Laboratories and pilot lines want to move a robot arm between benches instead of fixing one arm to each. The operator runs a fleet of these machines, and its own technicians repair them with hand tools and a small workshop hoist. The product is a cobot arm on a mobile base: a battery-driven vehicle that finds its way indoors among people, parks at a bench, and handles parts with a six-axis arm and a gripper.

Floors are dry and hard, with ramps and door sills. A parked machine must not tip, even with the arm stretched out and loaded. People work beside it, so it must see them while driving and stop safely. Arm joints must resist dust and spray.

It is a premium product: safety and uptime come before price, but a part should not cost more than its job needs. The maker builds machinery in medium series. It has machining, fabrication, finishing and electronics assembly, and buys from foundries, forges, plastics and rubber processors, extruders, printing services and drive makers.

| Need | Target or limit |
|---|---|
| Yearly volume | 300 |
| Payload at the tool face, gripper included | 16 kg |
| Tool face | ISO 9409-1-50-4-M6 |
| Reach in over a 900 mm high bench, gripper down, machine 50 mm off | at least 450 mm |
| Length of the vehicle | at most 1000 mm |
| Clear doorway to pass | 750 mm |
| Mass without load | at most 160 kg |
| Driving speed | at least 1 m/s |
| Ramps; sills | 5 %; 15 mm |
| Parked, full load at full reach, also if power fails | stands on a 5 % slope |
| Work per charge | 2 h at 450 W, 24 V system |
| Existing charging dock | 24 V, 20 A, contacts 97 and 143 mm above the floor, mid-front |
| Arm sealing | IP54 |
| Safety functions | PL d, ISO 13849-1 |

---

**What the stretched arm asks of a narrow vehicle**

1. **Load cases.** The gripper and its adapter take about 1.15 kg, which leaves 14.85 kg in the jaws. With the arm stretched out, a load in the jaws hangs up to 1.16 m from the arm's column, so it asks 14.85 × 9.81 × 1.16 = 169 N m. The arm and gripper add about 105 N m, so I design for 275 N m in any direction. For tipping I use a light machine of 126.6 kg, 2 kg under the plan. For strength I use about 159 kg with load, or 1560 N, because a sum of the pieces points to 144 kg empty.

**Getting over the bench**

2. **Three storeys: base, cabinet, arm.** With the arm directly on the base, the shoulder is 533 mm up and the gripper gets only about 258 mm in over a 900 mm bench. A lifting column would cure that, but adds mass and a moving joint up high. A fixed cabinet puts the shoulder at 835 mm, gives about 500 mm, and houses the arm controller and converter. The column stands 105 mm ahead of the middle.

**Standing still on wheels**

3. **Two drive wheels and four castors.** Four driven omnidirectional wheels would also move sideways, which nobody asks for, and need two more 3.5 kg gearmotors. The body is 580 mm wide, so the wheels must use nearly all of it: the track is 510 mm and the front castors are 465 mm apart.
   - The side edge runs from a front castor, trailing inward, to the drive wheel. It passes 227 mm from the column. Placing all the weight at the column, which is harsh, 1388 N × 0.227 m = 315 N m against 275. With the centre of mass about 0.47 m up, a 5 % slope takes 1388 × 0.05 × 0.47 = 33 N m more, which leaves about 7.
   - With the front castors on the posts' line, 410 mm apart, the distance is 213 mm and the slope tips it on this sum.
   - Forward, 93.5 kg near the middle and 48 kg at the column give about 328 N m.
   - Ballast of 40 kg would break the mass limit.

4. **Rockers that lock.** Six rigid wheels would leave the drive wheels hanging at a sill; plain springs would let the parked base sink under the arm. Each drive wheel therefore shares a rocker with the rear castor of its side. A 150 N gas strut adds 150 × 217 / 155 = 210 N to the wheel, and locks without current. A 15 mm bar under the wheel turns the rocker about 4° of its 5.5°. With all 1560 N on one wheel, the strut takes 1560 × 155 / 217 = 1110 N of the 3000 N it holds. Rockers are 12 mm S235, cranked 32 mm outward so that the gearmotor stays close to its wheel.

5. **Drive.** A 5 % ramp and 2 % rolling drag need 109 N, or 3.4 N m per wheel. Each gearmotor gives 13 N m at 170 rpm, which is 1.11 m/s on 125 mm wheels.

**Torque without a heavy wrist**

6. **Three sizes of one joint.** Each joint has a hollow 101:1 strain wave gear, a frameless motor and a brake. Using the largest size throughout would add about 9 kg of gears and motors at the wrists, or some 81 N m at the shoulder, which has no room for it.

| Joint | Asked, 16 kg at tool face | Continuous | Gear average | Peak | Brake slips |
|---|---|---|---|---|---|
| Shoulder | 253 N m | 265 | 281 | 330 | 364 |
| Elbow | 117 | 120 | 140 | 150 | 182 |
| Wrist 1 | 36 | 45 | 51 | 54 | 69 |

   The shoulder's load is 157 N × 1.006 m = 158 N m, plus about 95 for the links. The base joint turns about the vertical, so its crossed roller bearing carries the 275 N m as tilt, against 580. Its slewing torque is limited to 20 N m so that the tyres hold. Wrists 2 and 3 use wrist 1's drive; wrist 2's housing has a longer branch.

7. **Brake.** A sprung pin drops between the arms of a star wheel. The star sits in a friction clutch, so the gear sees the slip torque and not the blow.

8. **Links.** The upper tube is 110 × 102 mm in 6061 and sees under 15 MPa, or 45 at the edges of its pin holes, so stiffness sets its size. The large couplings are clamp halves with two M5 screws. Wrist couplings, with less room, use eight radial M3 screws.

**Power and leads through turning joints**

9. The 24 V, 50 Ah battery holds 1200 Wh, or 2.7 h at 450 W, and still 900 Wh, or 2 h, when aged to 75 % of capacity. A 40 Ah pack would save about 2 kg, but lasts only 2.1 h new and falls short with age. The 70 cells of 5 Ah take 220 × 154 × 71 mm of the 330 × 170 × 120 mm case, which leaves room for the protection board. Arm and wheels never draw full power together. A power pair and a bus pair run through the hollow joints from board to board, held beside each board's plugs; the power pair is fine-stranded to bear a full turn each way. Base leads pass grommets and guarded window edges; the light band's short lead loops over a guarded one too, as the cut edge of the 3 mm frame would chafe it.

**Seeing people**

10. Two safety scanners at diagonal corners look through the gap between skirts and cover. A safety controller frees the arm only at standstill with the struts locked, and the wheels only with the arm stowed. The stopping distance from 1.11 m/s sets the scanners' fields, and has to be worked out and measured.

**Making 300 a year**

- Joint housings and elbow bend: sand-cast A356 with walls of about 4 mm, then machined. The stepped bearing and gear bore is reached from one end.
- Rotor shafts: turned 42CrMo4 with ground journals. Tubes, flanges and tube ends: turned aluminium.
- Chassis and rockers: laser-cut, sawn and turned S235, welded in jigs and coated. Frames, lugs and camera plate are tabbed into the deck. Pivot lugs are reamed in line after welding.
- Cover and skirts: vacuum-formed 3 mm ABS, with draft. Joint caps, bumpers and louvre: injection-moulded.
- Cabinet: sawn 40 mm slotted profile and 2 mm aluminium panels.
- Bought: gears, motors, bearings, gearmotors, struts, castors, battery, scanners, controllers, gripper and pendant.

**Assembly and service**

1. Weld and coat the chassis; hang the rockers on one shaft and pin the struts.
2. Fit castors, scanners, electronics and battery; add skirts and bumpers, wire the base, insert the fuse, lower the cover.
3. Bolt on the cabinet frame; fit floor, controller, converter and top.
4. Build the joints on the bench, then couple them from the foot outward and close the caps.
5. Fit the gripper, then close the cabinet.

A large joint comes off after its caps, flat rings, clamps and plugs. The battery is the awkward job: the cabinet and arm must be unbolted and hoisted before the cover lifts, even for the pack's fuse. As uptime comes before price, the rear frame and cover need a hatch through which the pack draws out, with its plug, fuse and strap screws moved within reach.

**Check against the brief**

| Target | Verdict |
|---|---|
| 16 kg at the tool face | not shown: the elbow has only 3 N m spare and the shoulder 12, on an assumed gear efficiency of 75 %, so both must be measured warm, and a joint that falls short needs a stronger motor. In the jaws, with the wrist stretched, the load's lever at wrist 1 grows from 0.17 to 0.31 m, which with the gripper's own weight asks 36 − 26 + 146 × 0.31 + 11 × 0.23 = 58 N m, over the 54 N m peak; a full load is therefore carried with the gripper pointing down. At 235 N per jaw, friction holds it only from a coefficient of 146 / (2 × 235) = 0.31 up, so it needs jaws that reach under it |
| Tool face | met: four M6 on a 50 mm circle, 63 mm register, 31.5 mm recess, 6 mm pin hole |
| Bench reach 450 mm | met, about 500 mm |
| Length 1000 mm | met, 894 mm over the rear knob |
| Doorway 750 mm | met; body 580 mm, 666 mm with both front castors swung out |
| Mass 160 kg | open until the feet's mass is known; without them, the 128.6 kg planned and the 144 kg estimate both fit, and the estimate leaves 160 − 144 = 16 kg for them; weigh the first |
| Speed 1 m/s | met, 1.11 m/s |
| Ramp 5 %, sill 15 mm | ramp torque met, 3.4 of 13 N m; at the sill a front castor asks 40.6 / 47.5 = 0.86 of its load as push, so the tyres' grip has to be worked out; climbing the sill to be tested |
| Stands on 5 % | missed: it doesn't tip at rest, with only about 7 N m to spare on the light-machine sum, but a brake stop there can ask at least 90 N m more before the clutch slips, which that sum does not cover, so the machine can tip. Nose down with the arm ahead, its braked wheels carry at most (328 − 275 − 33) / 0.302 = 66 N against a pull of 1388 × 0.05 = 69 N, so it can also roll away. Before the arm is freed, self-locking feet must come down outside the skirts, grip the floor and put every edge more than (364 + 29) / 1242 = 0.316 m from both the column and the vehicle's middle, as the clutch can slip with empty jaws too. Gear friction adds to the 364 N m, so the slip torque must be measured before their reach is fixed; their room and mass have to be worked out, and the stop is to be tested |
| 2 h at 450 W | met, 2.7 h with a new pack and 2 h with one aged to 75 % of capacity |
| Dock | met: 20 A pads 97 and 143 mm up, on the centre line |
| IP54, PL d | to be tested and assessed |
| 300 a year | processes chosen for it; not costed |

Two more weak spots remain. A power loss in mid-swing can skid the base round, against someone beside it, after which it must find its place again. The base joint needs softer disc springs, so that its clutch slips first, yet still holds 275 × 0.05 = 14 N m on the slope, and the stowed arm when the wheels brake. The tyres' 20 N m leave too little room above that, so the feet must grip too, and a test must set the springs and show how much further the arm then swings on. The elbow turns freely only about ±165° before the forearm meets the upper arm.

**Open points, not yet in the model that follows**

- Feet and softer base springs: these hold up its release.
- Battery hatch, and jaws for a full load.

design.py (build123d, millimetres) builds the pieces and their assembly, and ends with product, the parts list, where each made piece names the folder of its shop programs. Its other words: bodies: what moves as one, the first standing still; joins: how the copies of a body hold; joints: a tree, each at 0 in the pose drawn; stops: copies that meet at the end of a range; loops: pins that close a linkage; couples: gears, screws, belts and cables; rolls: how it runs on the floor; order: each copy with the way it comes from, and how far; show: about six seconds of the product at work; along: threaded on before the wire is fixed; yearly: how many are made in a year; spec: the ratings, loads, sizes and flows of such a product; drives: what moves each axis; tools: tool points with their payload; harnesses: wires and cables with their ends, holds and runs, cut to length. Part 1 of 5:

FILE: design.py
"""Mobile manipulator: a six-axis 16 kg cobot arm on an equipment cabinet on a differential-drive base."""

import math
from collections import defaultdict
from dataclasses import dataclass, replace
from functools import cache

from build123d import *


# ---------------------------------------------------------------- arm: links and pose
ARM_X, ARM_Z = -105, 654
SHOULDER_HEIGHT, SHOULDER_OFFSET, UPPER_ARM, ELBOW_OFFSET, FOREARM = 180.7, 176, 478.4, 136, 360
WRIST_1_OFFSET, WRIST_2_OFFSET, TOOL_OFFSET = 134.15, 119.85, 116.55
POSE = {"base": 42, "shoulder": 0, "elbow": 64, "wrist 1": 58, "wrist 2": -16, "wrist 3": 0}

# ---------------------------------------------------------------- arm: couplings
FLAT_RING_W, FLAT_RING_T, CLAMP_W, CLAMP_GAP, CLAMP_SEAT, CLAMP_POCKET = 15, 1.5, 13, 1.2, 6, 10
LIP_H, LIP_TIP, LIP_ANGLE, PILOT_L, STRETCH, FOAM_T, SLIP_T = 4, 3.4, 15, 3, 0.7, 1.5, 0.25
BAND_W, SPIGOT_D, WRIST_BORE, RADIAL_SCREWS, SINK = 9, 80, 72, 8, 0.2  # screwed wrist coupling
UPPER_TUBE_D, UPPER_TUBE_BORE, FORE_TUBE_D, FORE_TUBE_BORE, FORE_COUPLING = 110, 102, 86, 80, 102
BOND_L = 25  # the tubes' flared ends are bonded in and cross-pinned
PIN_D, PIN_L = 4, 8  # clocking pins and cross pins
SHOULDER_FLARE, ELBOW_FLARE, FORE_FLARE, FLARE_BLEND, WRIST_COLLAR = 35, 22, 25, 10, 8
BEND_REACH = 88  # elbow axis to the forearm's coupling
FOOT_D, FOOT_RIM, FOOT_SEAT, FOOT_BOLTS, FOOT_SCALLOP, FOOT_INLET, FOOT_PIN_DEPTH = 190, 15, 23, 170, 17, 18, 10

# ---------------------------------------------------------------- arm: joints
WALL, RIB, TEE_BLEND, CAP_WALL, CAP_EDGE, CAP_PAD, SEAM_TILT, CROWN_TILT, GASKET_T, GASKET_GAP = 4, 9, 6, 2.5, 7, 0.7, 18, 3, 3, 2.1
BEARING_W, STAR_T, BOARD_T, BOARD_POST, LEAD_ANGLE = 7, 2, 1.6, 18, -25
STAR_Z, SHAFT_END, CODE_DISC_Z, TUBE_END = 2, 11.2, 15.2, 15.6  # over the housing's rear face
ENCODER_T, ENCODER_HUB, HUB_LIP, HUB_SCREW, TUBE_PITCH, TUBE_THREAD_L = 3.6, 3.7, 0.5, (2.5, 6, -1.7), 0.5, 5
ENCODER_Z, MAGNET_HUB, SPANNER_SLOT = TUBE_END + HUB_LIP, 1, (2, 1)  # the magnet ring's face, the wall of its hub, width and depth of the hub's slots
GEAR_FLOOR, SEAL_W = 9, 4
FRONT_BEARING_Z, SPRING_FLOOR, SEAL_FLOOR = 1, -1, -2.5  # in the front flange, over the gear's seat
WAVES, WAVE_W, WAVE_GAP = 4, 3.4, 8  # the bearings' wave springs: waves, width of the strip, degrees between its ends
OUTPUT_TRACK, MOTOR_TRACK = 6.5, 15  # from the cable tube to each encoder's reader
PRELOAD = 0.15  # how far a disc or wave spring stands into what it presses
SOLENOID_L, SOLENOID_H, SOLENOID_FOOT, SOLENOID_GAP = 20, 11, 3.5, 1
SOLENOID_SCREWS, SOLENOID_PINS = [(1, -16.5), (1, 16.5)], [(3.5, -10.5), (3.5, 10.5)]
BRAKE_PIN_D, PIN_GUIDE, ARMATURE_L, PIN_Z, PIN_STROKE = 6, 9, 5, 4, 3.5
STAR_ARMS, STAR_ARM_L, STAR_ROOT_R, STAR_TIP_R = 3, 4, 1, 0.3


@dataclass(frozen=True)
class Coupling:
    """A clamped coupling under a flat ring of diameter d; radii."""
    d: float
    outer = property(lambda c: c.d / 2 - FLAT_RING_T)
    screw = property(lambda c: c.outer - 6.5)
    lip = property(lambda c: c.outer - 13)
    neck = property(lambda c: c.lip - LIP_H)
    pin = property(lambda c: c.neck - 3.5)
    pilot = property(lambda c: c.neck - 7)


@dataclass(frozen=True)
class Module:
    """A joint module. z is its axis, the output looks down, the cap up, and the branch along +x."""
    size: str
    d: float  # housing
    out: float  # branch axis to the output coupling
    branch: float  # joint axis to the branch coupling
    crown: float  # top of the cap
    gear: tuple  # size, outside, length, ring length, ring bolt circle, output diameter, output bolt circle
    screw: tuple  # thread, ring screws, their length, length of the output screws
    motor: tuple  # outside, stack, over windings, air gap diameter, rotor bore
    bearing: tuple  # bore, outside
    wave: tuple  # the bearings' wave spring: thickness, free height, newtons as fitted
    shaft: tuple  # the rotor shaft's steps toward the gear: outer seal, wave generator, inner seal
    pilot: tuple  # the output flange's spigot in the gear, radius of its clocking pin
    tube: tuple  # cable tube: outside, wall
    star: float  # radius of the brake's star wheel
    spring: tuple  # the brake's disc springs: outside, thickness, free rise, fitted rise, count
    circlip: tuple  # DIN 471: thickness, groove diameter, lug, width
    posts: tuple  # radius and angles of the cap screws
    cap_post: float
    brake_at: float
    centre_plug: tuple  # a family that passes the cable tube; radius and angle of its mouth
    motor_plug: tuple  # a family that bears the peak phase current; x and y of its mouth
    lead_hole: float  # for the motor's leads, in the rear wall
    clamped: bool = True
    r = property(lambda j: j.d / 2)
    mouth = property(lambda j: -j.out + (FLAT_RING_W if j.clamped else BAND_W) / 2 + 0.5)
    face = property(lambda j: j.mouth + (4 if j.clamped else 3))
    seat = property(lambda j: j.face + j.gear[2])
    web = property(lambda j: j.seat + 5 + 2 * j.screw[0])
    winding = property(lambda j: j.seat + (5 if j.clamped else 9))
    stack = property(lambda j: j.winding + (j.motor[2] - j.motor[1]) / 2)
    wall = property(lambda j: j.winding + j.motor[2] + 1.5)
    rear = property(lambda j: j.wall + BEARING_W + 1.5)
    clip = property(lambda j: j.rear + STAR_Z + STAR_T + j.spring[4] * j.spring[1] + j.spring[3])
    board = property(lambda j: j.rear + BOARD_POST)
    boss = property(lambda j: j.board + BOARD_T + j.cap_post)
    seam = property(lambda j: j.r + 2 - j.r * math.tan(math.radians(SEAM_TILT)))
    shaft_end = property(lambda j: j.bearing[0] / 2 - 0.98)  # radius under brake star and encoder hub
    strike = property(lambda j: 18 if j.clamped else 24)  # degrees from the brake pin to the middle of the star's arm that it holds
    sleeve = property(lambda j: j.motor[0] / 2 + 5)
    rim = property(lambda j: j.gear[1] / 2 - j.clamped)  # radius of the output flange
    spots = property(lambda j: [polar(j.posts[0], a) for a in j.posts[1]])
    output_spots = property(lambda j: bolt_circle(j.gear[6], OUTPUT_SCREWS, 180 / OUTPUT_SCREWS))
    solenoid = property(lambda j: Rot(0, 0, j.brake_at) * Pos(j.star + SOLENOID_GAP, 0, j.rear))
    leads = property(lambda j: Rot(0, 0, LEAD_ANGLE) * Pos((j.motor[0] - j.lead_hole) / 2 - 1.2, 0, 0))  # the line of the motor's leads
    saddle = property(lambda j: Pos(j.sleeve, 0, j.wall + 2) * Rot(0, 90, 0))
    notch = property(lambda j: (j.sleeve - 6, j.spots[0][1] - 6))  # the board's cut-out for the wires: from x, half width

    @property
    def headers(j):
        """The drive board's side-entry headers: the plug, and the mouth, which looks along its x."""
        (centre, r, angle), (motor, *at) = j.centre_plug, j.motor_plug
        return {"centre": (centre, Rot(0, 0, angle - 180) * Pos(-r, 0)), "branch": ("JST VH 4", Pos(j.notch[0] - 5, 0)) if j.clamped else ("Nano-Fit 1x4", Pos(j.notch[0] - 2, 0)),
                "motor": (motor, Pos(*at)), "brake": ("JST PH 2", Rot(0, 0, j.brake_at) * Pos(j.star + 12, 0))}


FOUR_POSTS = (35, 145, 215, 325)
LARGE = Module("Large", 151, 90, 86, 84, (32, 142, 44, 22, 132, 118, 86), (5, 12, 30, 16), (85, 34, 45, 63, 51), (30, 42), (0.6, 3.1, 230), (28, 26, 25), (40, 30), (20, 1.5),
               27, (44, 0.7, 1.15, 0.4, 2), (1.5, 26.6, 4.7, 3.2), (64, FOUR_POSTS), 28, 90, ("Mini-Fit 2x2", 42, 180), ("Mega-Fit 2x2", 26, -18), 8.5)
MEDIUM = Module("Elbow", 120, 66, 69, 69, (25, 110, 32, 18, 102, 90, 58), (4, 12, 25, 16), (70, 23, 33, 51, 40), (30, 42), LARGE.wave, LARGE.shaft, (40, 37), (20, 1.5),
                27, (*LARGE.spring[:4], 1), LARGE.circlip, (49, FOUR_POSTS), 16, 90, ("Nano-Fit 2x2", 32, 180), ("MR30", 25, -18), 7)
SMALL = Module("Wrist", 91, 63, WRIST_2_OFFSET - 63, 56, (17, 80, 27, 14, 74, 64, 54), (3, 12, 20, 14), (50, 20, 28, 35, 26), (20, 32), (0.35, 3.1, 120), (19, 18, 17), (32, 21), (12, 1),
               17, (26, 0.45, 0.75, 0.3, 1), (1.2, 17, 3.9, 2.4), (35, (60, 180, 300)), 10, 120, ("Nano-Fit 2x2", 23, 155), ("Nano-Fit 3", 20, -13), 5.5, False)
SMALL_LONG = replace(SMALL, branch=WRIST_1_OFFSET - SMALL.out)
OUTPUT_SCREWS = 16
BUSH_BORES, CLIP_BORES, CLIP_H = {"Large": 4.2, "Elbow": 3, "Wrist": 3}, {"Large": 4.5, "Wrist": 3.2}, 7
# The headers' locating pegs: hole, distance behind the mouth, places across
PEGS = {"Mini-Fit 2x2": (3, 6.6, [0]), "Mega-Fit 2x2": (3, 8.65, [0]), "Nano-Fit 2x2": (1.7, 3.22, [-1.25, 1.25]), "Nano-Fit 3": (1.7, 3.22, [-2.5, 2.5]),
        "Nano-Fit 1x4": (1.7, 3.22, [-3.75, 3.75])}
FOOT_H = SHOULDER_HEIGHT - LARGE.out
BEND_RISE = ELBOW_OFFSET - MEDIUM.out
UPPER_TUBE_L = UPPER_ARM - LARGE.branch - MEDIUM.branch - SHOULDER_FLARE - ELBOW_FLARE
FORE_TUBE_L = FOREARM - BEND_REACH - SMALL.branch - FORE_FLARE - WRIST_COLLAR
TOOL_L, TOOL_SOCKET, TOOL_SEAM = TOOL_OFFSET - SMALL.out, 14, (7, 7.5)
TOOL_WEB, TOOL_FLOOR, TOOL_BORE, SENSOR_T, SENSOR_GRIP, CORD = 20, 25, 64, 12, 6, 3
SENSOR_FACE = TOOL_FLOOR + SENSOR_T
ISO_REGISTER, ISO_CIRCLE, ISO_RECESS, ISO_PIN = 63, 50, 31.5, 6  # ISO 9409-1-50-4-M6
ADAPTER_D, ADAPTER_T, GRIPPER_SCREWS, GRIPPER_L, JAW_OPEN, JAW_L = 75, 14, (29, 10), 112, 42, 60

# ---------------------------------------------------------------- base
BASE_L, BASE_W, BASE_H, BASE_R = 890, 580, 352, 70
COVER_HEM, COVER_SHOULDER, COVER_TOP, COVE, SHELL_T = 210, 305, 350, 58, 3
SKIRT_IN, SKIRT_DEPTH, SKIRT_TOP, SKIRT_ARCH, SKIRT_HEM, SKIRT_DRAFT = 8, 40, 178, 148, 62, 3
SIDE_SKIRT, END_SKIRT = (-336, 375, 178), (-220, 181, 112)  # from, to, half width of the apron
SIDE_BLOCKS, END_BLOCKS, BLOCK = (-250, 0, 250), (-138, 138), (57, 60, 10)
BUMPER_R, BUMPER_Z, BUMPER_BOSSES = 64, (143, 183), ((-6, 8), (6, -6))
WHEEL_D, WHEEL_W, AXLE_X = 125, 32, 30
POST_X, POST_Y, POST, TRAIL, CASTOR_TURNS = 315, 205, 30, 38, (72, -84, 70, -100)
# The loaded arm leans the base on a drive wheel and a front castor, so these stand as far out as the skirts allow.
TRACK, FRONT_CASTOR_X, CASTOR_PAD, CASTOR_PAD_LAND = 510, -310, (30, 25, 15), 5
FRONT_CASTOR_Y = POST_Y + (POST + CASTOR_PAD[1]) / 2
CASTOR_SPOTS = [(x, s * y) for s in (-1, 1) for x, y in ((FRONT_CASTOR_X, FRONT_CASTOR_Y), (POST_X, POST_Y))]
WHEEL_NOTCH, CASTOR_NOTCH = (204, 6), (72, 20)  # in the side skirts' lower rim: length, depth of rim that stays
PLATE_Z, PLATE_T, PLATE_L, PLATE_W, FRAME_T = 155, 5, 782, 472, 3
DECK = PLATE_Z + PLATE_T
FRAME_H, END_FRAME_L, SIDE_FRAME_L = COVER_TOP - SHELL_T - DECK, 2 * POST_Y - POST, 2 * POST_X - POST
SCANNER_AT, SCANNER_D, SCANNER_Z, SCANNER_BOLTS, SCANNER_PLATE_T = (-385, -230), 94, (145, 290), 60, 5
TAB, TAB_PLAY, SIDE_TABS, END_TABS, CAMERA_TABS, SHIM_T = 30, 0.2, (-190, 150), (-130, 130), (-60, 60), 1
# Each side's drive wheel and rear castor share a rocker, so the drive wheels stay loaded on a 5 % ramp and a 20 mm sill.
ROCKER_Y, ROCKER_T, PIVOT_X, PIVOT_Z, ROCKER_RANGE = 186, 12, 185, 100, (-5.5, 3.5)  # a positive angle lifts the castor
LUG_Y, LUG_T, LUG_R, SHAFT_D, SHAFT_L, END_PLAY, COLLAR = 211, 12, 25, 20, 450, 0.1, (32, 14)
HUB_D, HUB_BORE, HUB_L, BUSH_L, BUSH_FLANGE = 35, 24, 60, 20, 2
CASTOR_BLOCK_L, REAR_POST_Z, ROCKER_ROOM = 36, 206, 13
# The rocker is cranked outward: its nose is a motor plate on a spacer, which keeps the wheel close to the gearmotor's face.
SPACER, SPACER_X, SPACER_Z, SPACER_LAND, STRUT_BOSS_D = (50, 20, 50), 105, 91, 10, 25
CRANK = ROCKER_T + SPACER[1]
MOTOR_Y, HUB_Y = ROCKER_Y + CRANK, LUG_Y - END_PLAY - BUSH_FLANGE - HUB_L / 2
# A gas strut presses each rocker's nose down with 150 N, so its drive wheel keeps 250 N on a twisted floor. Without current it locks,
# and the parked base stands rigidly on the drive wheels, which lie further out than the castors.
STRUT_X, STRUT_Y, STRUT_Z, STRUT_L, STRUT_D, STRUT_ROD, STRUT_EYE_W = -32, 174, 70, 200, 22, 10, 23.4
STRUT_TUBE, STRUT_HEAD, PISTON, STRUT_TRAVEL, STRUT_PIN = 122, 150, (80, 90), (-15, 23), (12, 25, 10, 16)
STRUT_POST_H = STRUT_Z + STRUT_L + POST / 2 - DECK
GEARMOTOR_BOLTS = [(x, z) for x in (-26, 26) for z in (-10, 56)]
PLATE_GROMMETS = [(-120, 0), (-355, 0), (355, 0), (355, -75)]
BATTERY, BATTERY_X, STRAPS_X, STRAP_W, STRAP_T, STRAP_FOOT, PAD_T, PAD_GAP = (330, 170, 120), 110, (-20, 240), 25, 2, 24, 3, 2
BATTERY_SOCKET, BATTERY_FUSE = (-60, 102), (15, 95)  # y and height on the pack's front face
CAMERA_X, CAMERA_PLATE = -399, (160, 85)  # the cameras' fronts lie 1 mm behind the skirt
CAMERAS = [(62, 12), (-62, -12)]  # y, lean
CAMERA_POCKET, CAMERA_SLOT_W, CAMERA_SLOTS = (18, 86, 8.5), 13, ((1, 40), (-40, -8))
CAMERA_Z, SONAR_Z, CHARGE_Z, RECESS = 121, 81, 110, 6
BUTTON_AT, ISOLATOR_AT, ISOLATOR_D = (45, CHARGE_Z), (-55, CHARGE_Z), 32  # on the rear skirt
DOCK_PAD, DOCK_PADS = (30, 25), {"Dock minus pad": 97, "Dock plus pad": 143}
DOCK_SCREWS, DOCK_H = [(0, 76.5), (0, 148.5)], 31

# ---------------------------------------------------------------- cabinet
RAIL, SLOT, SLOT_LIP, RAIL_CORE, RAIL_BORE = 40, 8.2, 4.5, 18, 6.8  # 40 x 40 profile, slot 8
UPRIGHT_X, SILL_FROM, PANEL_T, TOP_T, TOP_SINK, FLOOR_T = (-247, 265), -296, 2, 12, 2, 5
GUSSET_L, GUSSET_T, GUSSET_RIB, GUSSET_WASHER = 44, 5, 4, (8.4, 19.5, 3)
CAB_FRONT, CAB_REAR, CAB_SIDE, CAB_TOP = UPRIGHT_X[0] - RAIL / 2, UPRIGHT_X[1] + RAIL / 2, POST_Y + RAIL / 2, ARM_Z - TOP_T
CAB_L, CAB_H, CAB_X, CAB_Z = CAB_REAR - CAB_FRONT, CAB_TOP - BASE_H, (CAB_FRONT + CAB_REAR) / 2, (BASE_H + CAB_TOP) / 2
LOWER_CROSS, UPPER_CROSS = (-190, 200), (-195, 16)
TOP_SEAM, TRIM_W, TRIM_T, PANEL_IN = 36, 12, 3, 3
PANEL_L, PANEL_W, PANEL_H = CAB_L - 2 * PANEL_IN, 2 * (CAB_SIDE - PANEL_IN), CAB_H - 2 * PANEL_IN
END_PANEL_H = PANEL_H - RAIL - 3
LOUVRE, LOUVRE_AT, LOUVRE_T, LOUVRE_SLATS, FAN, FAN_PITCH = 146, (-160, 537), 12, 9, 120, 105
ARM_CABLE_Y, BLANK_AT = -132, (240, 160)
HINGE_Y, HINGE_L, HINGE_LEAF, KNUCKLE_D, LEAF_SCREWS = 190, 36, 20, 8, [(13, -10), (13, 10)]
TOP_GROMMET = (18, 24)  # bore and hole: the arm's plug passes, so the arm lifts off with its lead
PENDANT, PENDANT_Z, PENDANT_Y = (300, 231, 30), 428, 10
PENDANT_GRIP, HOLDER_W, HOLDER_SCREWS, STOP_AT, GLANDS = 9, 200, (40, 120), (60, 592), ((-70, 478), (40, 416.5))
DECK_SOCKET, POWER_SOCKET, LEAD_D = (-300, -130), (-142, -165), 7
COIL_AT, COIL_R, COIL_TURNS = (128, -40), 105, 3
FLOOR, EAR_T, SOCKET_H = BASE_H + RAIL + FLOOR_T, 3, 3


@dataclass(frozen=True)
class Unit:
    """A cased electronic unit on two mounting ears, with a row of sockets on top."""
    sold_as: str
    size: tuple
    at: tuple
    grams: float
    finish: str
    sockets: dict
    ears = property(lambda u: [(u.at[0] + s * (u.size[0] / 2 + 7), u.at[1]) for s in (-1, 1)])

    def socket_x(self, name):
        return (list(self.sockets).index(name) + 0.5) * self.size[0] / len(self.sockets) - self.size[0] / 2


UNITS = {
    "Power board": Unit("power distribution unit 24 V 60 A with latching main relay, dock relay, fuses and two safety contactors", (190, 70, 55), (-158, -165, DECK), 1300, "grey paint",
                        {"dock": "XT60", "top": "XT60", "logic": "Micro-Fit 2x5", "charge": "XT60", "button": "Micro-Fit 2x1", "battery": "XT90", "drive": "XT60"}),
    "Motor controller": Unit("two-channel brushless motor controller 24 V 2 x 30 A with brake outputs and safe torque off", (170, 70, 35), (84, -150, DECK), 650, "aluminium",
                             {"supply": "XT60", "left": "MR60", "left sense": "Micro-Fit 2x4", "right": "MR60", "right sense": "Micro-Fit 2x4", "control": "Micro-Fit 2x2"}),
    "Safety controller": Unit("safety controller 24 V, PL d, with scanner inputs, two-axis safe speed and standstill monitor, lock outputs and CAN gateway", (200, 70, 70), (100, 145, DECK), 750, "yellow plastic",
                              {"right lock": "Micro-Fit 2x1", "left lock": "Micro-Fit 2x1", "right wheel": "Micro-Fit 2x3", "left wheel": "Micro-Fit 2x3", "front": "Micro-Fit 2x4",
                               "stop": "Micro-Fit 2x4", "supply": "Micro-Fit 2x2", "data": "RJ45", "drive": "Micro-Fit 2x2", "rear": "Micro-Fit 2x4"}),
    "Sensor hub": Unit("ultrasound and light band controller 24 V with gyroscope", (150, 60, 30), (-160, 152, DECK), 250, "black plastic",
                       {"light": "Micro-Fit 2x2", "front": "Micro-Fit 2x3", "data": "USB-C", "supply": "Micro-Fit 2x1", "rear": "Micro-Fit 2x3"}),
    "Computer": Unit("fanless industrial computer 24 V 35 W", (130, 120, 55), (-235, 60, DECK), 1400, "black paint",
                     {"camera 1": "USB-C", "camera 2": "USB-C", "router": "RJ45", "hub": "USB-C", "supply": "Micro-Fit 2x1", "safety": "RJ45"}),
    "Router": Unit("dual band wireless router 24 V 7 W", (100, 60, 28), (-235, -62, DECK), 220, "white plastic", {"data": "RJ45", "deck": "RJ45", "supply": "Micro-Fit 2x1"}),
    "Arm controller": Unit("cobot controller, 48 V DC input, 600 W, with computer, PL d safety board for speed and momentum limits and category 1 stops, contactors, braking resistor and a 10 A time-lag fuse for the arm", (450, 168, 120), (10, 85, FLOOR), 4300, "aluminium",
                           {"button": "Micro-Fit 2x2", "loop": "Micro-Fit 2x4", "network": "RJ45", "fan": "Micro-Fit 2x1", "arm": "Mini-Fit 2x2", "supply": "XT60", "pendant": "Micro-Fit 2x6"}),
    "Converter": Unit("fused DC converter 24 V to 48 V, 720 W", (200, 110, 55), (60, -95, FLOOR), 1500, "aluminium", {"in": "XT60", "out": "XT60"}),
}


# ================================================================ features
PITCH = {2.5: 0.45, 3: 0.5, 4: 0.7, 5: 0.8, 6: 1, 8: 1.25, 10: 1.5, 12: 1.75}
CLEAR = {3: 3.4, 4: 4.5, 5: 5.5, 6: 6.6, 8: 9, 12: 13}
UP, DOWN = (0, 0, 1), (0, 0, -1)
ON = (Align.CENTER, Align.CENTER, Align.MIN)


def polar(r, degrees):
    return r * math.cos(math.radians(degrees)), r * math.sin(math.radians(degrees))


def bolt_circle(d, count, start=0):
    return [polar(d / 2, start + 360 * k / count) for k in range(count)]


def corners(x, y):
    return [(-x, -y), (x, -y), (-x, y), (x, y)]


def point(frame, x=0, y=0, z=0):
    return [round(v, 3) for v in (frame * Pos(x, y, z)).position]


def way(frame, x=0, y=0, z=0):
    return [round(v, 6) for v in (frame * Pos(x, y, z)).position - frame.position]


@dataclass(frozen=True)
class Holes:
    """A pattern of like holes: each mouth with the way in. kind: drill, flat (a counterbore), ream or tap."""
    name: str
    mouths: list
    d: float
    depth: float
    kind: str = "drill"
    through: bool = False
    sink: float = 0
    fine: float = 0
    lead: float = 1  # drilled past a reamer's end
    pitch = property(lambda h: h.fine or PITCH[h.d])
    pilot = property(lambda h: round(h.d - h.pitch + 0.01, 2 if h.d < 3 else 1) - 0.01 * (h.d < 3) if h.kind == "tap" else h.d - (0.5 if h.d > 13 else 0.2) * (h.kind == "ream"))
    drilled = property(lambda h: h.depth + (0 if h.through else 2.5 * h.pitch if h.kind == "tap" else h.lead * (h.kind == "ream")))


def axial(spots, z, direction=DOWN):
    return [((x, y, z), direction) for x, y in spots]


def radial(frame, r, count=RADIAL_SCREWS):
    return [(point(frame, r * x, r * y), way(frame, -x, -y)) for x, y in bolt_circle(2, count, 180 / count)]


def drill(patterns):
    """Cuts hole patterns into the part being built."""
    for h in patterns:
        with Locations(*[Plane(origin=at, z_dir=along).location for at, along in h.mouths]):
            Cylinder(h.d / 2, h.depth, align=ON, mode=Mode.SUBTRACT)
            if h.drilled > h.depth:
                Cylinder(h.pilot / 2, h.drilled, align=ON, mode=Mode.SUBTRACT)
            if h.sink:
                Cone(h.sink / 2, 1, h.sink / 2 - 1, align=ON, mode=Mode.SUBTRACT)


def outline(points, plane=Plane.XY):
    """A sketch through corners (x, y) or (x, y, radius)."""
    with BuildSketch() as sketch:
        with BuildLine():
            Polyline(*[p[:2] for p in points], close=True)
        make_face()
        for p in points:
            if len(p) > 2:
                fillet(sketch.vertices().sort_by_distance(p[:2])[0], p[2])
    return plane * sketch.sketch


def spin(profile, frame=Location(), mode=Mode.ADD, arc=360):
    """Revolves a profile (r, z) about the frame's z."""
    revolve(frame * outline(profile, Plane.XZ), Axis(frame.position, way(frame, z=1)), arc, mode=mode)


def disc(d, z0, z1, spots=((0, 0),), mode=Mode.ADD):
    with Locations(*[(x, y, z0) for x, y in spots]):
        Cylinder(d / 2, z1 - z0, align=ON, mode=mode)


def block(x0, x1, y0, y1, z0, z1, r=0, mode=Mode.ADD):
    shape = outline([(x, y, r) if r else (x, y) for x, y in ((x0, y0), (x1, y0), (x1, y1), (x0, y1))], Plane.XY.offset(z0))
    extrude(shape, z1 - z0, dir=UP, mode=mode)


def hexagon(across, z0, z1, mode=Mode.ADD):
    extrude(outline(bolt_circle(across / math.cos(math.pi / 6), 6, 30), Plane.XY.offset(z0)), z1 - z0, dir=UP, mode=mode)


def ring(bore, d, z0, z1, edge=0):
    a, b = bore / 2, d / 2
    if not edge:
        return [(a, z0), (b, z0), (b, z1), (a, z1)]
    return [(a, z0 + edge), (a + edge, z0), (b - edge, z0), (b, z0 + edge), (b, z1 - edge), (b - edge, z1), (a + edge, z1), (a, z1 - edge)]


def turned(profile, holes=()):
    with BuildPart() as piece:
        spin(profile)
        drill(holes)
    return piece.part


def plate(points, thickness, holes=(), windows=()):
    with BuildPart() as piece:
        extrude(outline(points), thickness, dir=UP)
        for window in windows:
            extrude(outline(window), thickness, dir=UP, mode=Mode.SUBTRACT)
        drill(holes)
    return piece.part


def oblong(length, width, r, x=0, y=0):
    return [(x + u * length / 2, y + v * width / 2, r) for u, v in ((-1, -1), (1, -1), (1, 1), (-1, 1))]


# ================================================================ standard parts
CAP_HEAD = {3: (5.5, 2.5), 4: (7, 3), 5: (8.5, 4), 6: (10, 5), 8: (13, 6)}
BUTTON_KEY = {3: 2, 4: 2.5, 5: 3, 8: 5}


@cache
def make_cap_screw(m, length):
    head, key = CAP_HEAD[m]
    with BuildPart() as screw:
        spin([(0, -length), (m / 2, -length), (m / 2, 0), (head / 2, 0), (head / 2, m), (0, m)])
        hexagon(key, 0.45 * m, m, Mode.SUBTRACT)
    return screw.part


@cache
def make_button_screw(m, length):
    with BuildPart() as screw:
        with BuildSketch(Plane.XZ):
            with BuildLine():
                Polyline((0.38 * m, 0.55 * m), (0, 0.55 * m), (0, -length), (m / 2, -length), (m / 2, 0), (0.95 * m, 0), (0.95 * m, 0.08 * m))
                RadiusArc((0.95 * m, 0.08 * m), (0.38 * m, 0.55 * m), -1.5 * m)
            make_face()
        revolve(axis=Axis.Z)
        hexagon(BUTTON_KEY[m], 0.2 * m, m, Mode.SUBTRACT)
    return screw.part


@cache
def make_countersunk_screw(m, length):
    with BuildPart() as screw:
        spin([(0, -length), (m / 2, -length), (m / 2, -0.62 * m), (1.12 * m, 0), (0, 0)])
        hexagon(BUTTON_KEY[m], -0.4 * m, 0, Mode.SUBTRACT)
    return screw.part


@cache
def make_set_screw(m, length):
    with BuildPart() as screw:
        spin([(0, -length), (m / 3, -length), (m / 2, m / 6 - length), (m / 2, 0), (0, 0)])
        hexagon(m / 2, -0.4 * m, 0, Mode.SUBTRACT)
    return screw.part


@cache
def make_tapping_screw(m, length):
    with BuildPart() as screw:
        spin([(0, -length), (0.1 * m, -length), (m / 2, 0.8 * m - length), (m / 2, 0), (0.94 * m, 0), (0.94 * m, 0.7 * m, 0.3 * m), (0, 0.7 * m)])
        for a, b in ((0.45 * m, 0.1 * m), (0.1 * m, 0.45 * m)):
            block(-a, a, -b, b, 0.3 * m, m, mode=Mode.SUBTRACT)
    return screw.part


@cache
def make_standoff(length):
    with BuildPart() as post:
        hexagon(5.5, 0, length)
        disc(3, -6, 0)
        disc(3, length - 6.5, length, mode=Mode.SUBTRACT)
    return post.part


@cache
def make_nut(m, across, height):
    with BuildPart() as nut:
        hexagon(across, 0, height)
        disc(m, 0, height, mode=Mode.SUBTRACT)
    return nut.part


@cache
def make_bearing_inner(bore):
    """The inner ring with its row of balls."""
    r, w = bore / 2 + 1.9, BEARING_W
    return turned([(bore / 2, 0), (r, 0), (r, 2), (r + 2.6, 2, 1.4), (r + 2.6, w - 2, 1.4), (r, w - 2), (r, w), (bore / 2, w)])


@cache
def make_bearing_outer(bore, d):
    r, w = bore / 2 + 2.1, BEARING_W
    return turned([(d / 2, 0), (r, 0), (r, 1.95), (r + 2.45, 1.95, 1.45), (r + 2.45, w - 1.95, 1.45), (r, w - 1.95), (r, w), (d / 2, w)])


def make_sleeve(bore, d, length):
    return turned(ring(bore, d, 0, length))


def make_spring_pin():
    return turned(ring(2.4, PIN_D + 0.08, 0, PIN_L, 0.3))


def make_dowel(d, length):
    return turned([(0, 0), (0.4 * d, 0), (d / 2, 0.1 * d), (d / 2, length - 0.1 * d), (0.4 * d, length), (0, length)])


def make_grommet(bore, hole, panel):
    a, b = bore / 2, hole / 2
    return turned([(a, -2.5, 1), (b + 1.5, -2.5, 1.5), (b + 1.5, 0), (b, 0), (b, panel), (b + 3, panel), (b + 3, panel + 2.5, 1.5), (a, panel + 2.5, 1)])


# ================================================================ arm: couplings and links
def flank(c, r):
    """Height of a lip's tapered flank at radius r."""
    return LIP_TIP + (c.lip - r) * math.tan(math.radians(LIP_ANGLE))


def lip(c, side):
    """From the lip's rim over the neck to the shoulder, below (-1) or above (1) the coupling's face."""
    return [(c.lip, 0), (c.lip, side * LIP_TIP), (c.neck, side * flank(c, c.neck)), (c.neck, side * FLAT_RING_W / 2), (c.d / 2 - 0.5, side * FLAT_RING_W / 2)]


def pilot(c):
    return [(c.pilot - 0.54, -PILOT_L), (c.pilot - 0.04, 0.5 - PILOT_L), (c.pilot - 0.04, 0)]


def pin_seat(at, along, pressed=True):
    return Holes("clocking pin", [(at, along)], *((PIN_D, PIN_L / 2, "ream") if pressed else (PIN_D + 0.2, PIN_L / 2 + 0.5)), lead=0)


def pin_hole(c, frame=Location(), side=-1):
    """The pin is pressed in beside the pilot bore (-1) and slips in beside the spigot (1)."""
    return pin_seat(point(frame, 0, c.pin), way(frame, z=side), side < 0)


def pin_socket(at, along):
    """A bought unit's dowel hole."""
    return Holes("clocking pin", [(at, along)], PIN_D + 0.1, PIN_L / 2 + 0.5)


def clamp_profile(c):
    bore, floor, w = c.neck + 0.7, c.lip + 1, CLAMP_W / 2
    return [(bore, -w), (c.outer - 0.5, -w), (c.outer, 0.5 - w), (c.outer, w - 0.5), (c.outer - 0.5, w), (bore, w),
            (bore, flank(c, bore)), (floor, flank(c, floor)), (floor, -flank(c, floor)), (bore, -flank(c, bore))]


def clamp_holes(c, tapped):
    ends = [((x, CLAMP_GAP / 2, 0), (0, 1, 0)) for x in (-c.screw, c.screw)]
    if tapped:
        return Holes("clamp screws", ends, 5, 11, "tap")
    return Holes("clamp screws", ends, CLEAR[5], CLAMP_SEAT, through=True)


@cache
def make_clamp_half(d, tapped):
    c = Coupling(d)
    with BuildPart() as half:
        spin(clamp_profile(c), arc=180)
        split(bisect_by=Plane((0, CLAMP_GAP / 2, 0), z_dir=(0, 1, 0)))
        drill([clamp_holes(c, tapped)])
        if not tapped:
            with BuildSketch(Plane.XZ.offset(-CLAMP_SEAT)):
                with Locations((-c.screw - 10, 0), (c.screw + 10, 0)):
                    SlotCenterToCenter(20, CLAMP_POCKET)
            extrude(amount=-c.outer, mode=Mode.SUBTRACT)
    return half.part


def flat_ring_profile(d, width):  # the bore as moulded, the outside as stretched on
    return ring(d - 2 * (FLAT_RING_T + STRETCH), d, -width / 2, width / 2)


@cache
def make_flat_ring(d, width=FLAT_RING_W):
    return turned(flat_ring_profile(d, width))


def make_foam_seal(d):
    c = Coupling(d)
    return turned(ring(2 * c.neck, 2 * c.outer - 4, 0, FOAM_T))


def make_screw_band():
    seat = SMALL.d - 2 * FLAT_RING_T
    return turned(ring(seat, seat + 2 * SLIP_T, 0.5 - BAND_W / 2, BAND_W / 2 - 0.5))


def foot_profile():
    c = Coupling(LARGE.d)
    top = [(c.pilot, -18), (c.pilot, -0.5), (c.pilot + 0.5, 0), *lip(c, -1), (LARGE.r - 0.5, -13)]
    return [(r, FOOT_H + z) for r, z in top] + [(FOOT_D / 2, FOOT_RIM), (FOOT_D / 2, 1), (FOOT_D / 2 - 1, 0), (73, 0), (72, 1), (72, 36), (69, FOOT_H - 24)]


def foot_holes():
    inlet = lambda y: [((0, y, FOOT_INLET), (0, 1, 0))]
    return [Holes("bolts", axial(bolt_circle(FOOT_BOLTS, 4, 45), FOOT_SEAT), 8.5, FOOT_SEAT, through=True), pin_hole(Coupling(LARGE.d), Pos(0, 0, FOOT_H)),
            Holes("locating pin", axial([(FOOT_BOLTS / 2, 0)], 0, UP), 8.02, FOOT_PIN_DEPTH, "ream"),
            Holes("inlet seat", inlet(-FOOT_D / 2), 19, 7, "flat"), Holes("cable inlet", inlet(7 - FOOT_D / 2), 12, 17, "tap", True, fine=1.5)]


FOOT_SLOT = oblong(11, 8.06, 4, -FOOT_BOLTS / 2)  # for the second locating pin


def make_foot():
    with BuildPart() as foot:
        spin(foot_profile())
        with BuildSketch(Plane.XY.offset(FOOT_SEAT)):
            with PolarLocations(FOOT_BOLTS / 2 + 10, 4, 45):
                SlotCenterToCenter(20, FOOT_SCALLOP)
        extrude(amount=FOOT_H, mode=Mode.SUBTRACT)
        extrude(outline(FOOT_SLOT), FOOT_PIN_DEPTH, dir=UP, mode=Mode.SUBTRACT)
        drill(foot_holes())
    return foot.part


def bonded_spigot(bore, z):
    r = bore / 2 + 0.45
    return [(r, z), (r, z + BOND_L - 1), (r - 0.5, z + BOND_L), (bore / 2 - 3, z + BOND_L)]


def cross_pins(r, depth, *heights):
    """Two grooved pins clock each bonded end to its tube, and back the glue up."""
    return Holes("cross pins", [((0, s * r, z), (0, -s, 0)) for z in heights for s in (-1, 1)], PIN_D, depth, through=True)


def tube_end_profile(d, tube_d, bore, flare):
    c = Coupling(d)
    return [(c.pilot - 5, -2), (c.pilot - 4, -PILOT_L), *pilot(c), *lip(c, 1), (d / 2 - 0.5, 11), (tube_d / 2, flare - FLARE_BLEND / 2, FLARE_BLEND), (tube_d / 2, flare), *bonded_spigot(bore, flare),
            (bore / 2 - 3, 15), (c.pilot - 4, 15), (c.pilot - 5, 14)]


SHOULDER_END = (LARGE.d, UPPER_TUBE_D, UPPER_TUBE_BORE, SHOULDER_FLARE)
ELBOW_END = (MEDIUM.d, UPPER_TUBE_D, UPPER_TUBE_BORE, ELBOW_FLARE)
FORE_END = (FORE_COUPLING, FORE_TUBE_D, FORE_TUBE_BORE, FORE_FLARE)


def tube_end_holes(d, tube_d, bore, flare):
    return [pin_hole(Coupling(d), side=1), cross_pins(bore / 2 + 0.5, 4, flare + BOND_L / 2)]


def make_tube_end(sizes):
    return turned(tube_end_profile(*sizes), tube_end_holes(*sizes))


def wrist_end_profile():
    r, z = SPIGOT_D / 2 - 0.02, -BAND_W / 2
    return [(32, z + 1), (33, z), (r - 0.5, z), (r, z + 0.5), (r, 0.3 - z), (SMALL.r - 1, 0.3 - z), (SMALL.r - 1, WRIST_COLLAR - 1.5), (FORE_TUBE_D / 2, WRIST_COLLAR),
            *bonded_spigot(FORE_TUBE_BORE, WRIST_COLLAR), (FORE_TUBE_BORE / 2 - 3, WRIST_COLLAR + 2), (32, 5)]


def wrist_end_holes():
    return [Holes("coupling screws", radial(Location(), SPIGOT_D / 2), 3, 8.5, "tap", True), cross_pins(FORE_TUBE_BORE / 2 + 0.5, 4, WRIST_COLLAR + BOND_L / 2)]


def make_wrist_end():
    return turned(wrist_end_profile(), wrist_end_holes())


def tube_profile(d, bore, length):
    seat, depth = bore / 2 + 0.5, BOND_L + 1
    return [(seat + 0.4, 0), (d / 2, 0), (d / 2, length), (seat + 0.4, length), (seat, length - 0.4), (seat, length - depth), (bore / 2, length - depth - 0.5),
            (bore / 2, depth + 0.5), (seat, depth), (seat, 0.4)]


def tube_holes(d, bore, length):
    return [cross_pins(d / 2, (d - bore) / 2, BOND_L / 2, length - BOND_L / 2)]


UPPER_TUBE, FORE_TUBE = (UPPER_TUBE_D, UPPER_TUBE_BORE, UPPER_TUBE_L), (FORE_TUBE_D, FORE_TUBE_BORE, FORE_TUBE_L)


def make_tube(sizes):
    return turned(tube_profile(*sizes), tube_holes(*sizes))


BEND_ENDS = [(Coupling(MEDIUM.d), Pos(0, 0, BEND_RISE)), (Coupling(FORE_COUPLING), Pos(BEND_REACH, 0, 0) * Rot(0, 90, 0))]


@cache
def bend_body(wall=0):
    """The elbow bend between its shoulders: round sections that span an inner and an outer quarter ellipse."""
    x, z, r0, r1 = BEND_REACH - FLAT_RING_W / 2, BEND_RISE - FLAT_RING_W / 2, MEDIUM.r - 0.5, FORE_COUPLING / 2 - 0.5
    with BuildPart() as body:
        for angle in range(0, 91, 15):
            u, v = polar(1, angle)
            inner, outer = Vector(x - (x - r0) * u, 0, z - (z - r1) * v), Vector(x - (x + r0) * u, 0, z - (z + r1) * v)
            across = inner - outer
            with BuildSketch(Plane((inner + outer) / 2, (0, 1, 0), across.cross(Vector(0, 1, 0)))):
                Circle(across.length / 2 - wall)
        loft()
    return body.part


def bend_room():
    with BuildPart() as room:
        add(bend_body(WALL + 0.5))
        block(-100, BEND_REACH - FLAT_RING_W, -100, 100, -100, BEND_RISE - FLAT_RING_W, mode=Mode.INTERSECT)
    return room.part


def pilot_bore(c, depth):
    return [(0, -depth), (c.pilot, -depth), (c.pilot, -0.5), (c.pilot + 0.5, 0), (0, 0)]


def make_elbow_bend():
    skin, room = bend_body(), bend_room()
    with BuildPart() as bend:
        add(skin)
        add(room, mode=Mode.SUBTRACT)
        for c, frame in BEND_ENDS:
            spin([(0, 0), *lip(c, -1)[:3], (c.neck, -10), (0, -10)], frame)
            spin(pilot_bore(c, FLAT_RING_W + 1), frame, Mode.SUBTRACT)
            drill([pin_hole(c, frame)])
    return bend.part


# ================================================================ arm: joint modules
def branch_frame(j):
    return Pos(j.branch, 0, 0) * Rot(0, 90, 0)


def tilted(z, degrees, x=0):
    return Plane(Pos(x, 0, z) * Rot(0, -degrees, 0))


def seam_oval(j, r, lift):
    """The oval in which the slanted seam cuts a cylinder of radius r."""
    with BuildSketch() as oval:
        Ellipse(r / math.cos(math.radians(SEAM_TILT)), r)
    return tilted(j.seam + lift, SEAM_TILT) * oval.sketch


def branch_outside(j):
    if j.clamped:
        return lip(Coupling(j.d), -1)
    return [(j.r - FLAT_RING_T, BAND_W / 2), (j.r - FLAT_RING_T, -BAND_W / 2), (j.r - 0.5, -BAND_W / 2)]


def branch_inside(j):
    if j.clamped:
        c = Coupling(j.d)
        return [(c.pilot - 2, -j.branch), (c.pilot - 2, -PILOT_L - 2), *pilot_bore(c, PILOT_L + 2)[1:-1]]
    r, z = SPIGOT_D / 2, BAND_W / 2
    return [(WRIST_BORE / 2, -j.branch), (WRIST_BORE / 2, -z), (r, -z), (r, z - 0.4), (r + 0.4, z)]


def housing_seats(j):
    """The stepped bore, all reached from the output end: wear ring, gear, front flange, stator, rear bearing."""
    gear, stator, race, shoulder = j.gear[1] / 2, j.motor[0] / 2 + 0.03, j.bearing[1] / 2, j.stack + j.motor[1]
    flange, top = j.motor[0] / 2 + 4, j.wall + BEARING_W
    return [(j.rim + 2.5, j.mouth), (j.rim + 2, j.mouth + 0.5), (j.rim + 2, j.face), (gear + 0.4, j.face), (gear + 0.4, j.seat - 7), (gear + 0.02, j.seat - 6), (gear + 0.02, j.seat),
            (flange + 0.4, j.seat), (flange, j.seat + 0.4), (flange, j.seat + 4), (stator + 0.5, j.seat + 4), (stator, j.seat + 4.5), (stator, shoulder), (stator - 1, shoulder),
            (stator - 1, j.wall), (race + 0.4, j.wall), (race, j.wall + 0.4), (race, top), (race - 1.7, top), (race - 1.7, j.rear)]


@cache
def housing_tee(j):
    """The body and its branch, blended where they meet; all three ends are over length."""
    with BuildPart() as tee:
        with Locations(Rot(0, 0, 180)):
            disc(j.d, -j.d, j.d)
        spin(ring(0, j.d - 1, -j.branch, 30), branch_frame(j))
        fillet(tee.edges().filter_by(GeomType.BSPLINE), TEE_BLEND)
    return tee.part


@cache
def housing_room(j):
    """The cored room round the motor sleeve and into the branch."""
    bore = branch_inside(j)[0][0]
    with BuildPart() as room:
        spin(ring(0, 2 * bore, -j.branch, 30), branch_frame(j))
        if j.clamped:
            spin(ring(0, j.d - 2 * WALL - 1, -j.branch, j.r - WALL - 2 - j.branch), branch_frame(j))
        disc(j.d, -j.d, j.web, mode=Mode.SUBTRACT)
        disc(j.d - 2 * WALL, j.web, j.r + 30)
        disc(2 * j.sleeve, j.web - 1, j.rear + 2, mode=Mode.SUBTRACT)
        with Locations(*[Rot(0, 0, a) * Pos(j.r / 2, 0, j.web - 1) for a in j.posts[1]]):
            Box(j.r - 4, RIB, j.rear + 3 - j.web, align=ON, mode=Mode.SUBTRACT)
    return room.part

def coupling_screws(frame):
    band = SMALL.r - FLAT_RING_T
    return Holes("coupling screws", radial(frame, band), 3.2, band - SPIGOT_D / 2 + 0.5, through=True, sink=6.72 + 2 * SINK)


def housing_holes(j):
    m, count, length, _ = j.screw
    return [Holes("gear screws", axial(bolt_circle(j.gear[4], count, 180 / count), j.seat, UP), m, length - j.gear[3] + 1.5, "tap"),
            Holes("standoff seats", axial(j.spots, j.rear + 2), 10, 2, "flat"), Holes("standoffs", axial(j.spots, j.rear), 3, 7, "tap"),
            Holes("solenoid screws", [(point(j.solenoid, *spot), DOWN) for spot in SOLENOID_SCREWS], 3, 5.5, "tap"),
            Holes("solenoid pins", [(point(j.solenoid, *spot), DOWN) for spot in SOLENOID_PINS], PIN_D, PIN_L / 2, "ream"),
            Holes("motor leads", [(point(j.leads, z=j.rear), DOWN)], j.lead_hole, j.rear - j.wall, through=True, sink=j.lead_hole + 1.5),
            Holes("wire clip", [(point(j.saddle), (-1, 0, 0))], 4, 5),
            pin_hole(Coupling(j.d), branch_frame(j)) if j.clamped else coupling_screws(branch_frame(j))]


@cache
def make_housing(j):
    tee, room, outside, inside = housing_tee(j), housing_room(j), branch_outside(j), branch_inside(j)
    shoulder = outside[-1][1]
    with BuildPart() as housing:
        add(tee)
        block(-j.d, j.branch + shoulder, -j.d, j.d, j.mouth, j.r + 10, mode=Mode.INTERSECT)
        spin([(0, outside[0][1]), *outside[:-1], (0, shoulder)], branch_frame(j))
        split(bisect_by=tilted(j.seam, SEAM_TILT), keep=Keep.BOTTOM)
        add(room, mode=Mode.SUBTRACT)
        spin([(0, inside[1][1]), *inside[1:], (0, inside[-1][1])], branch_frame(j), Mode.SUBTRACT)
        disc(2 * j.sleeve + 2, j.rear, j.rear + 3, mode=Mode.SUBTRACT)
        spin([(0, j.mouth), *housing_seats(j), (0, j.rear)], mode=Mode.SUBTRACT)
        drill(housing_holes(j))
    return housing.part


def cap_body(j, wall):
    with BuildPart() as body:
        with BuildSketch(tilted(j.crown - wall, CROWN_TILT, 1.5)) as crown:
            Circle(j.r - 2.5 - wall)
        loft([seam_oval(j, j.r - wall, GASKET_GAP - wall / 2), crown.sketch], ruled=True)
        fillet(body.faces().sort_by(Axis.Z)[-1].edges(), CAP_EDGE - wall)
    return body.part


@cache
def cap_skin(j):
    """A bead runs round its rim, and a pad stands on its tall side."""
    body, pad, half, top = cap_body(j, 0), cap_body(j, -CAP_PAD), j.r / 4, j.crown - 2 * CAP_EDGE
    with BuildPart() as skin:
        add(pad)
        extrude(outline([(-half - 3, 0), (half + 3, 0), (half, top, 2), (-half, top, 2)], Plane.YZ), j.d, dir=(-1, 0, 0), mode=Mode.INTERSECT)
        add(body)
        loft([seam_oval(j, j.r + 1, GASKET_GAP), seam_oval(j, j.r + 0.9, GASKET_GAP + 2.5)], ruled=True)
        with Locations(*[(x, y, j.boss + CAP_WALL) for x, y in j.spots]):
            Cone(3.6, 4.2, 20, align=ON, mode=Mode.SUBTRACT)
    return skin.part


@cache
def cap_room(j):
    body = cap_body(j, CAP_WALL)
    with BuildPart() as room:
        add(body)
        with Locations(*[(x, y, j.boss) for x, y in j.spots]):
            Cone(5.4, 6, 20, align=ON, mode=Mode.SUBTRACT)
        disc(CLEAR[3], j.boss - 3, j.boss + CAP_WALL, j.spots)
    return room.part


@cache
def make_cap(j):
    skin, room = cap_skin(j), cap_room(j)
    with BuildPart() as cap:
        add(skin)
        add(room, mode=Mode.SUBTRACT)
    return cap.part


@cache
def make_gasket(j):
    stretch = 1 / math.cos(math.radians(SEAM_TILT))
    with BuildPart() as gasket:
        with BuildSketch():
            Ellipse(j.r * stretch, j.r)
            Ellipse((j.r - 3.5) * stretch, j.r - 3.5, mode=Mode.SUBTRACT)
        extrude(amount=GASKET_T)
    return gasket.part


def output_back(j):
    return -j.out - (PILOT_L if j.clamped else BAND_W / 2)


def output_profile(j):
    c, back, seat, bore = Coupling(j.d), output_back(j), j.tube[0] / 2 + 0.04, j.tube[0] / 2 - j.tube[1]
    if j.clamped:
        outside = [(r, z - j.out) for r, z in pilot(c) + lip(c, 1)[:-1]] + [(j.rim, j.mouth - 0.5), (j.rim, j.face - 0.5)]
    else:
        outside = [(j.rim - 0.52, back), (j.rim - 0.02, back + 0.5), (j.rim - 0.02, j.face - 0.5)]
    r, seal, top = j.pilot[0] / 2 - 0.02, j.shaft[2] / 2 + SEAL_W, j.face + GEAR_FLOOR - 1
    spigot = [(r, j.face), (r, top - 0.5), (r - 0.5, top), (seal + 0.4, top), (seal, top - 0.4), (seal, top - SEAL_W), (seal - 3, top - SEAL_W), (seal - 3, j.face)]
    return [*outside, (j.rim - 0.5, j.face), *spigot, (seat + 0.5, j.face), (seat, j.face - 0.5), (seat, back + 3), (bore, back + 3), (bore, back + 2), (bore + 2, back)]


def output_seat(j):
    return j.face + 7 - j.screw[3]


def output_holes(j):
    m, spots = j.screw[0], j.output_spots
    return [Holes("counterbores", axial(spots, output_back(j), UP), CAP_HEAD[m][0] + 1, output_seat(j) - output_back(j), "flat"),
            Holes("gear screws", axial(spots, output_seat(j), UP), CLEAR[m], j.face - output_seat(j), through=True),
            pin_hole(Coupling(j.d), Pos(0, 0, -j.out), 1) if j.clamped else Holes("coupling screws", radial(Pos(0, 0, -j.out), j.rim), 3, 7.5, "tap"),
            pin_seat((j.pilot[1], 0, j.face), DOWN)]


@cache
def make_output_flange(j):
    return turned(output_profile(j), output_holes(j))


def wear_ring_profile(j):
    """The next link traps it; its lip wipes the output flange and keeps dust and spray out."""
    bore, tip, r = j.rim + 0.6, j.rim - (0.02 if j.clamped else 0.04), j.rim + 2.04
    return [(tip, j.mouth), (r, j.mouth), (r, j.face - 0.4), (r - 0.4, j.face), (bore, j.face), (bore, j.mouth + 1.5), (tip, j.mouth + 0.6)]


@cache
def make_wear_ring(j):
    return turned(wear_ring_profile(j))


def cable_tube_profile(j):
    return ring(j.tube[0] - 2 * j.tube[1], j.tube[0], output_back(j) + 3, j.rear + TUBE_END, 0.3)


@cache
def make_cable_tube(j):
    return turned(cable_tube_profile(j))


def front_flange_profile(j):
    """The bearing's outer ring slides in its bore, on the wave spring."""
    bore, race, boss, rim, low = j.shaft[0] / 2, j.bearing[1] / 2 + 0.01, j.bearing[1] / 2 + 3, j.motor[0] / 2 + 4.03, SEAL_FLOOR - SEAL_W
    steps = [(bore + 4.4, low), (boss, low), (boss, 0.2), (rim, 0.2), (rim, 3.5), (rim - 0.5, 4), (boss, 4), (boss, 8), (race + 0.4, 8), (race, 7.6),
             (race, SPRING_FLOOR), (bore + 1, SPRING_FLOOR), (bore + 1, SEAL_FLOOR), (bore + 4, SEAL_FLOOR), (bore + 4, low + 0.4)]
    return [(r, j.seat + z) for r, z in steps]


@cache
def make_front_flange(j):
    return turned(front_flange_profile(j))


@cache
def make_wave_spring(j):
    """It preloads both rotor bearings, and holds the shaft toward the cap against the wave generator's thrust."""
    t, height, sections = j.wave[0], FRONT_BEARING_Z - SPRING_FLOOR, 12 * WAVES
    swing = (height - t) / 2 + PRELOAD
    with BuildPart() as spring:
        for angle in (WAVE_GAP / 2 + (360 - WAVE_GAP) * k / sections for k in range(sections + 1)):
            with BuildSketch(Plane.XZ.rotated((0, 0, angle))):
                with Locations(((j.bearing[1] - WAVE_W) / 2, height / 2 - swing * math.cos(math.radians(WAVES * angle)))):
                    Rectangle(WAVE_W, t)
        loft()
    return spring.part


def journals(j):
    """What is ground, each with its diameter and its ends: the tracks of the two seals, and the k5 seats of the two bearings."""
    (track, _, nose), race, front = j.shaft, j.bearing[0] + 0.008, j.face + GEAR_FLOOR + 1
    return (nose, j.face + 2, front), (track, front + 8, j.seat + 0.6), (race, j.seat + 0.6, j.seat + 8), (race, j.wall, j.rear + STAR_Z - 0.3)


def rotor_shaft_profile(j, stock=0):
    """It steps down toward the gear, so that nothing is pressed over a seal's track."""
    bore, race, rotor, top = j.tube[0] / 2 + 1, journals(j)[2][0] / 2 + stock, j.motor[4] / 2 - 0.015, j.stack + j.motor[1]
    nose, track, seat, _ = [(d + 2 * stock, a, b) for d, a, b in journals(j)]
    land, cam = lambda d, a, b: [(d / 2 - 0.3, a), (d / 2, a + 0.4), (d / 2, b)], j.shaft[1] / 2 + 0.02
    steps = [*land(*nose), (cam, nose[2] + 0.5), (cam, track[1]), *land(*track), *land(*seat)]
    end, collar = j.shaft_end, j.bearing[0] / 2 + 1.6
    shoulder, groove, low, high, tip = j.rear + STAR_Z - 0.3, j.circlip[1] / 2, j.clip - 0.1, j.clip + j.circlip[0], j.rear + SHAFT_END
    return [(bore, nose[1]), *steps, (collar, j.seat + 8), (collar, j.stack - 1),
            (rotor - 0.5, j.stack - 1), (rotor, j.stack - 0.5), (rotor, top), (rotor + 1.5, top), (rotor + 1.5, top + 2), (collar, top + 2), (collar, j.wall), (race, j.wall),
            (race, shoulder - 0.3), (race - 0.3, shoulder), (end, shoulder), (end, low), (groove, low), (groove, high), (end, high), (end, tip - 0.3), (end - 0.3, tip), (bore, tip)]


@cache
def make_rotor_shaft(j):
    return turned(rotor_shaft_profile(j))


def friction_ring_profile(j):
    bore, low, top = j.bearing[0] / 2 - 0.02, j.wall + BEARING_W - j.rear, STAR_Z
    return [(bore + 0.3, low), (bore + 1.8, low), (bore + 3.5, low + 1), (bore + 3.5, top), (bore, top), (bore, low + 0.3)]


@cache
def make_friction_ring(j):
    return turned(friction_ring_profile(j))


@cache
def make_star_wheel(j):
    """Its arms widen outward: a flank lies flat on the pin's side and cannot wedge it out. The long gaps let the pin in at full speed."""
    apex, (x, y) = BRAKE_PIN_D / 2 / math.sin(math.radians(j.strike)), polar(j.star, j.strike)
    with BuildPart() as wheel:
        with BuildSketch() as star:
            with PolarLocations(apex, STAR_ARMS, 180 / STAR_ARMS):
                Polygon((0, 0), (x, -y), (x, y), align=None)
            Circle(j.star, mode=Mode.INTERSECT)
            Circle(j.star - STAR_ARM_L)
            for radius, blend in ((j.star - STAR_ARM_L, STAR_ROOT_R), (j.star, STAR_TIP_R)):
                fillet([v for v in star.vertices() if abs(math.hypot(v.X, v.Y) - radius) < 0.01], blend)
            Circle(j.bearing[0] / 2 - 0.88, mode=Mode.SUBTRACT)
        extrude(amount=STAR_T)
    return wheel.part


@cache
def make_board(j):
    x, half = j.notch
    with BuildPart() as board:
        with BuildSketch() as shape:
            Circle(j.posts[0] + 4.5)
            with Locations((x + 25, 0)):
                Rectangle(50, 2 * half, mode=Mode.SUBTRACT)
            with PolarLocations(j.star + 42, 1, j.brake_at):
                Rectangle(50, 12, mode=Mode.SUBTRACT)
            fillet(shape.vertices(), 1.5)
            Circle(j.tube[0] / 2 + 1, mode=Mode.SUBTRACT)
            with Locations(*j.spots):
                Circle(1.6, mode=Mode.SUBTRACT)
            for mouth, (d, behind, across) in [(mouth, PEGS[family]) for family, mouth in j.headers.values() if family in PEGS]:
                with Locations(*[mouth * Pos(-behind, y) for y in across]):
                    Circle(d / 2, mode=Mode.SUBTRACT)
        extrude(amount=BOARD_T)
    return board.part


@cache
def make_gear_flexspline(j):  # teeth and rollers are left out
    """Outer race of the crossed roller bearing with the hat-shaped flexible spline."""
    size, d, _, length, circle, output, _ = j.gear
    pitch, low = size * 1.27, j.seat - length
    profile = [(output / 2 + 0.2, low), (d / 2, low), (d / 2, j.seat - 0.5), (d / 2 - 0.5, j.seat), (pitch - 1, j.seat), (pitch - 1, j.face + 10), (pitch, j.face + 10), (pitch, j.seat - 2), (output / 2 + 0.2, j.seat - 2)]
    return turned(profile, [Holes("screws", axial(bolt_circle(circle, j.screw[1], 180 / j.screw[1]), low, UP), CLEAR[j.screw[0]], length)])


def gear_threads(j):
    return Holes("output", axial(j.output_spots, j.face, UP), j.screw[0], GEAR_FLOOR, "tap", True)


@cache
def make_gear_output(j):
    """Inner race with the circular spline."""
    pitch, r, bore, floor = j.gear[0] * 1.27 + 0.2, j.gear[5] / 2, j.pilot[0] / 2, j.face + GEAR_FLOOR
    return turned([(bore, j.face), (r, j.face), (r, j.seat - 2.5), (pitch, j.seat - 2.5), (pitch, floor), (bore, floor)], [gear_threads(j), pin_socket((j.pilot[1], 0, j.face), UP)])


@cache
def make_wave_generator(j):  # an oval cam in a thin ball bearing
    return turned(ring(j.shaft[1], j.gear[0] * 2.54 - 2.4, j.face + 10, j.face + 18, 0.4))


@cache
def make_stator(j):
    d, stack, _, gap, _ = j.motor
    with BuildPart() as stator:
        spin(ring(gap, d, j.stack, j.stack + stack, 0.4))
        with Locations((0, 0, j.stack)), PolarLocations(gap / 2, 18):
            Box(3, 1.5, stack, align=ON, mode=Mode.SUBTRACT)
    return stator.part


@cache
def make_end_winding(j):
    d, stack, over, gap, _ = j.motor
    return turned(ring(gap + 1, d - 4, 0, (over - stack) / 2, 1))


@cache
def make_rotor(j):
    return turned(ring(j.motor[4], j.motor[3] - 1.2, j.stack, j.stack + j.motor[1], 0.4))


@cache
def make_shaft_seal(bore):
    r = bore / 2
    return turned([(r, 1), (r + 1, 0.5), (r + 1.5, 3), (r + 3, 3), (r + 3, 0), (r + 4, 0), (r + 4, 3.6), (r + 3.6, 4), (r + 0.6, 4), (r, 1.6)])


def encoder_hub_thread(j):
    rim = j.tube[0] / 2 + MOTOR_TRACK - 4
    return Holes("set screw", [((-rim, 0, HUB_SCREW[2]), (1, 0, 0))], HUB_SCREW[0], rim - j.shaft_end + 0.5, "tap", True)


@cache
def make_motor_encoder_ring(j):
    """A reflective code disc, so that the output ring is the only magnet near the readers. Its hub's lip seats on the shaft's end."""
    bore, r, top = j.shaft_end + 0.01, j.tube[0] / 2 + MOTOR_TRACK, CODE_DISC_Z - SHAFT_END
    return turned([(bore, 0.3 - ENCODER_HUB), (bore + 0.3, -ENCODER_HUB), (r - 4, -ENCODER_HUB), (r - 4, top - 0.8), (r + 2, top - 0.8), (r + 2, top), (r - 6.5, top), (r - 6.5, HUB_LIP),
                   (bore - 1.5, HUB_LIP), (bore - 1.5, 0), (bore, 0)], [encoder_hub_thread(j)])


@cache
def make_disc_spring(j):
    d, t, _, rise, _ = j.spring
    bore, rise = j.bearing[0] / 2 - 0.9, rise + PRELOAD
    return turned([(bore, rise), (d / 2, -PRELOAD), (d / 2, t - PRELOAD), (bore, rise + t)])


@cache
def make_circlip(j):
    t, groove, lug, width = j.circlip
    r = groove / 2
    with BuildPart() as clip:
        disc(groove + 1.6 * width, 0, t, [(0, 0.2 * width)])
        block(-5.8, 5.8, -r - lug, -0.6 * r, 0, t)
        disc(groove + 2 * lug, 0, t, mode=Mode.INTERSECT)
        disc(groove, 0, t, mode=Mode.SUBTRACT)
        block(-1.8, 1.8, -groove, 0, 0, t, mode=Mode.SUBTRACT)
        disc(2, 0, t, [(x, -math.sqrt((r + lug - 2) ** 2 - x ** 2)) for x in (-3.8, 3.8)], Mode.SUBTRACT)
    return clip.part
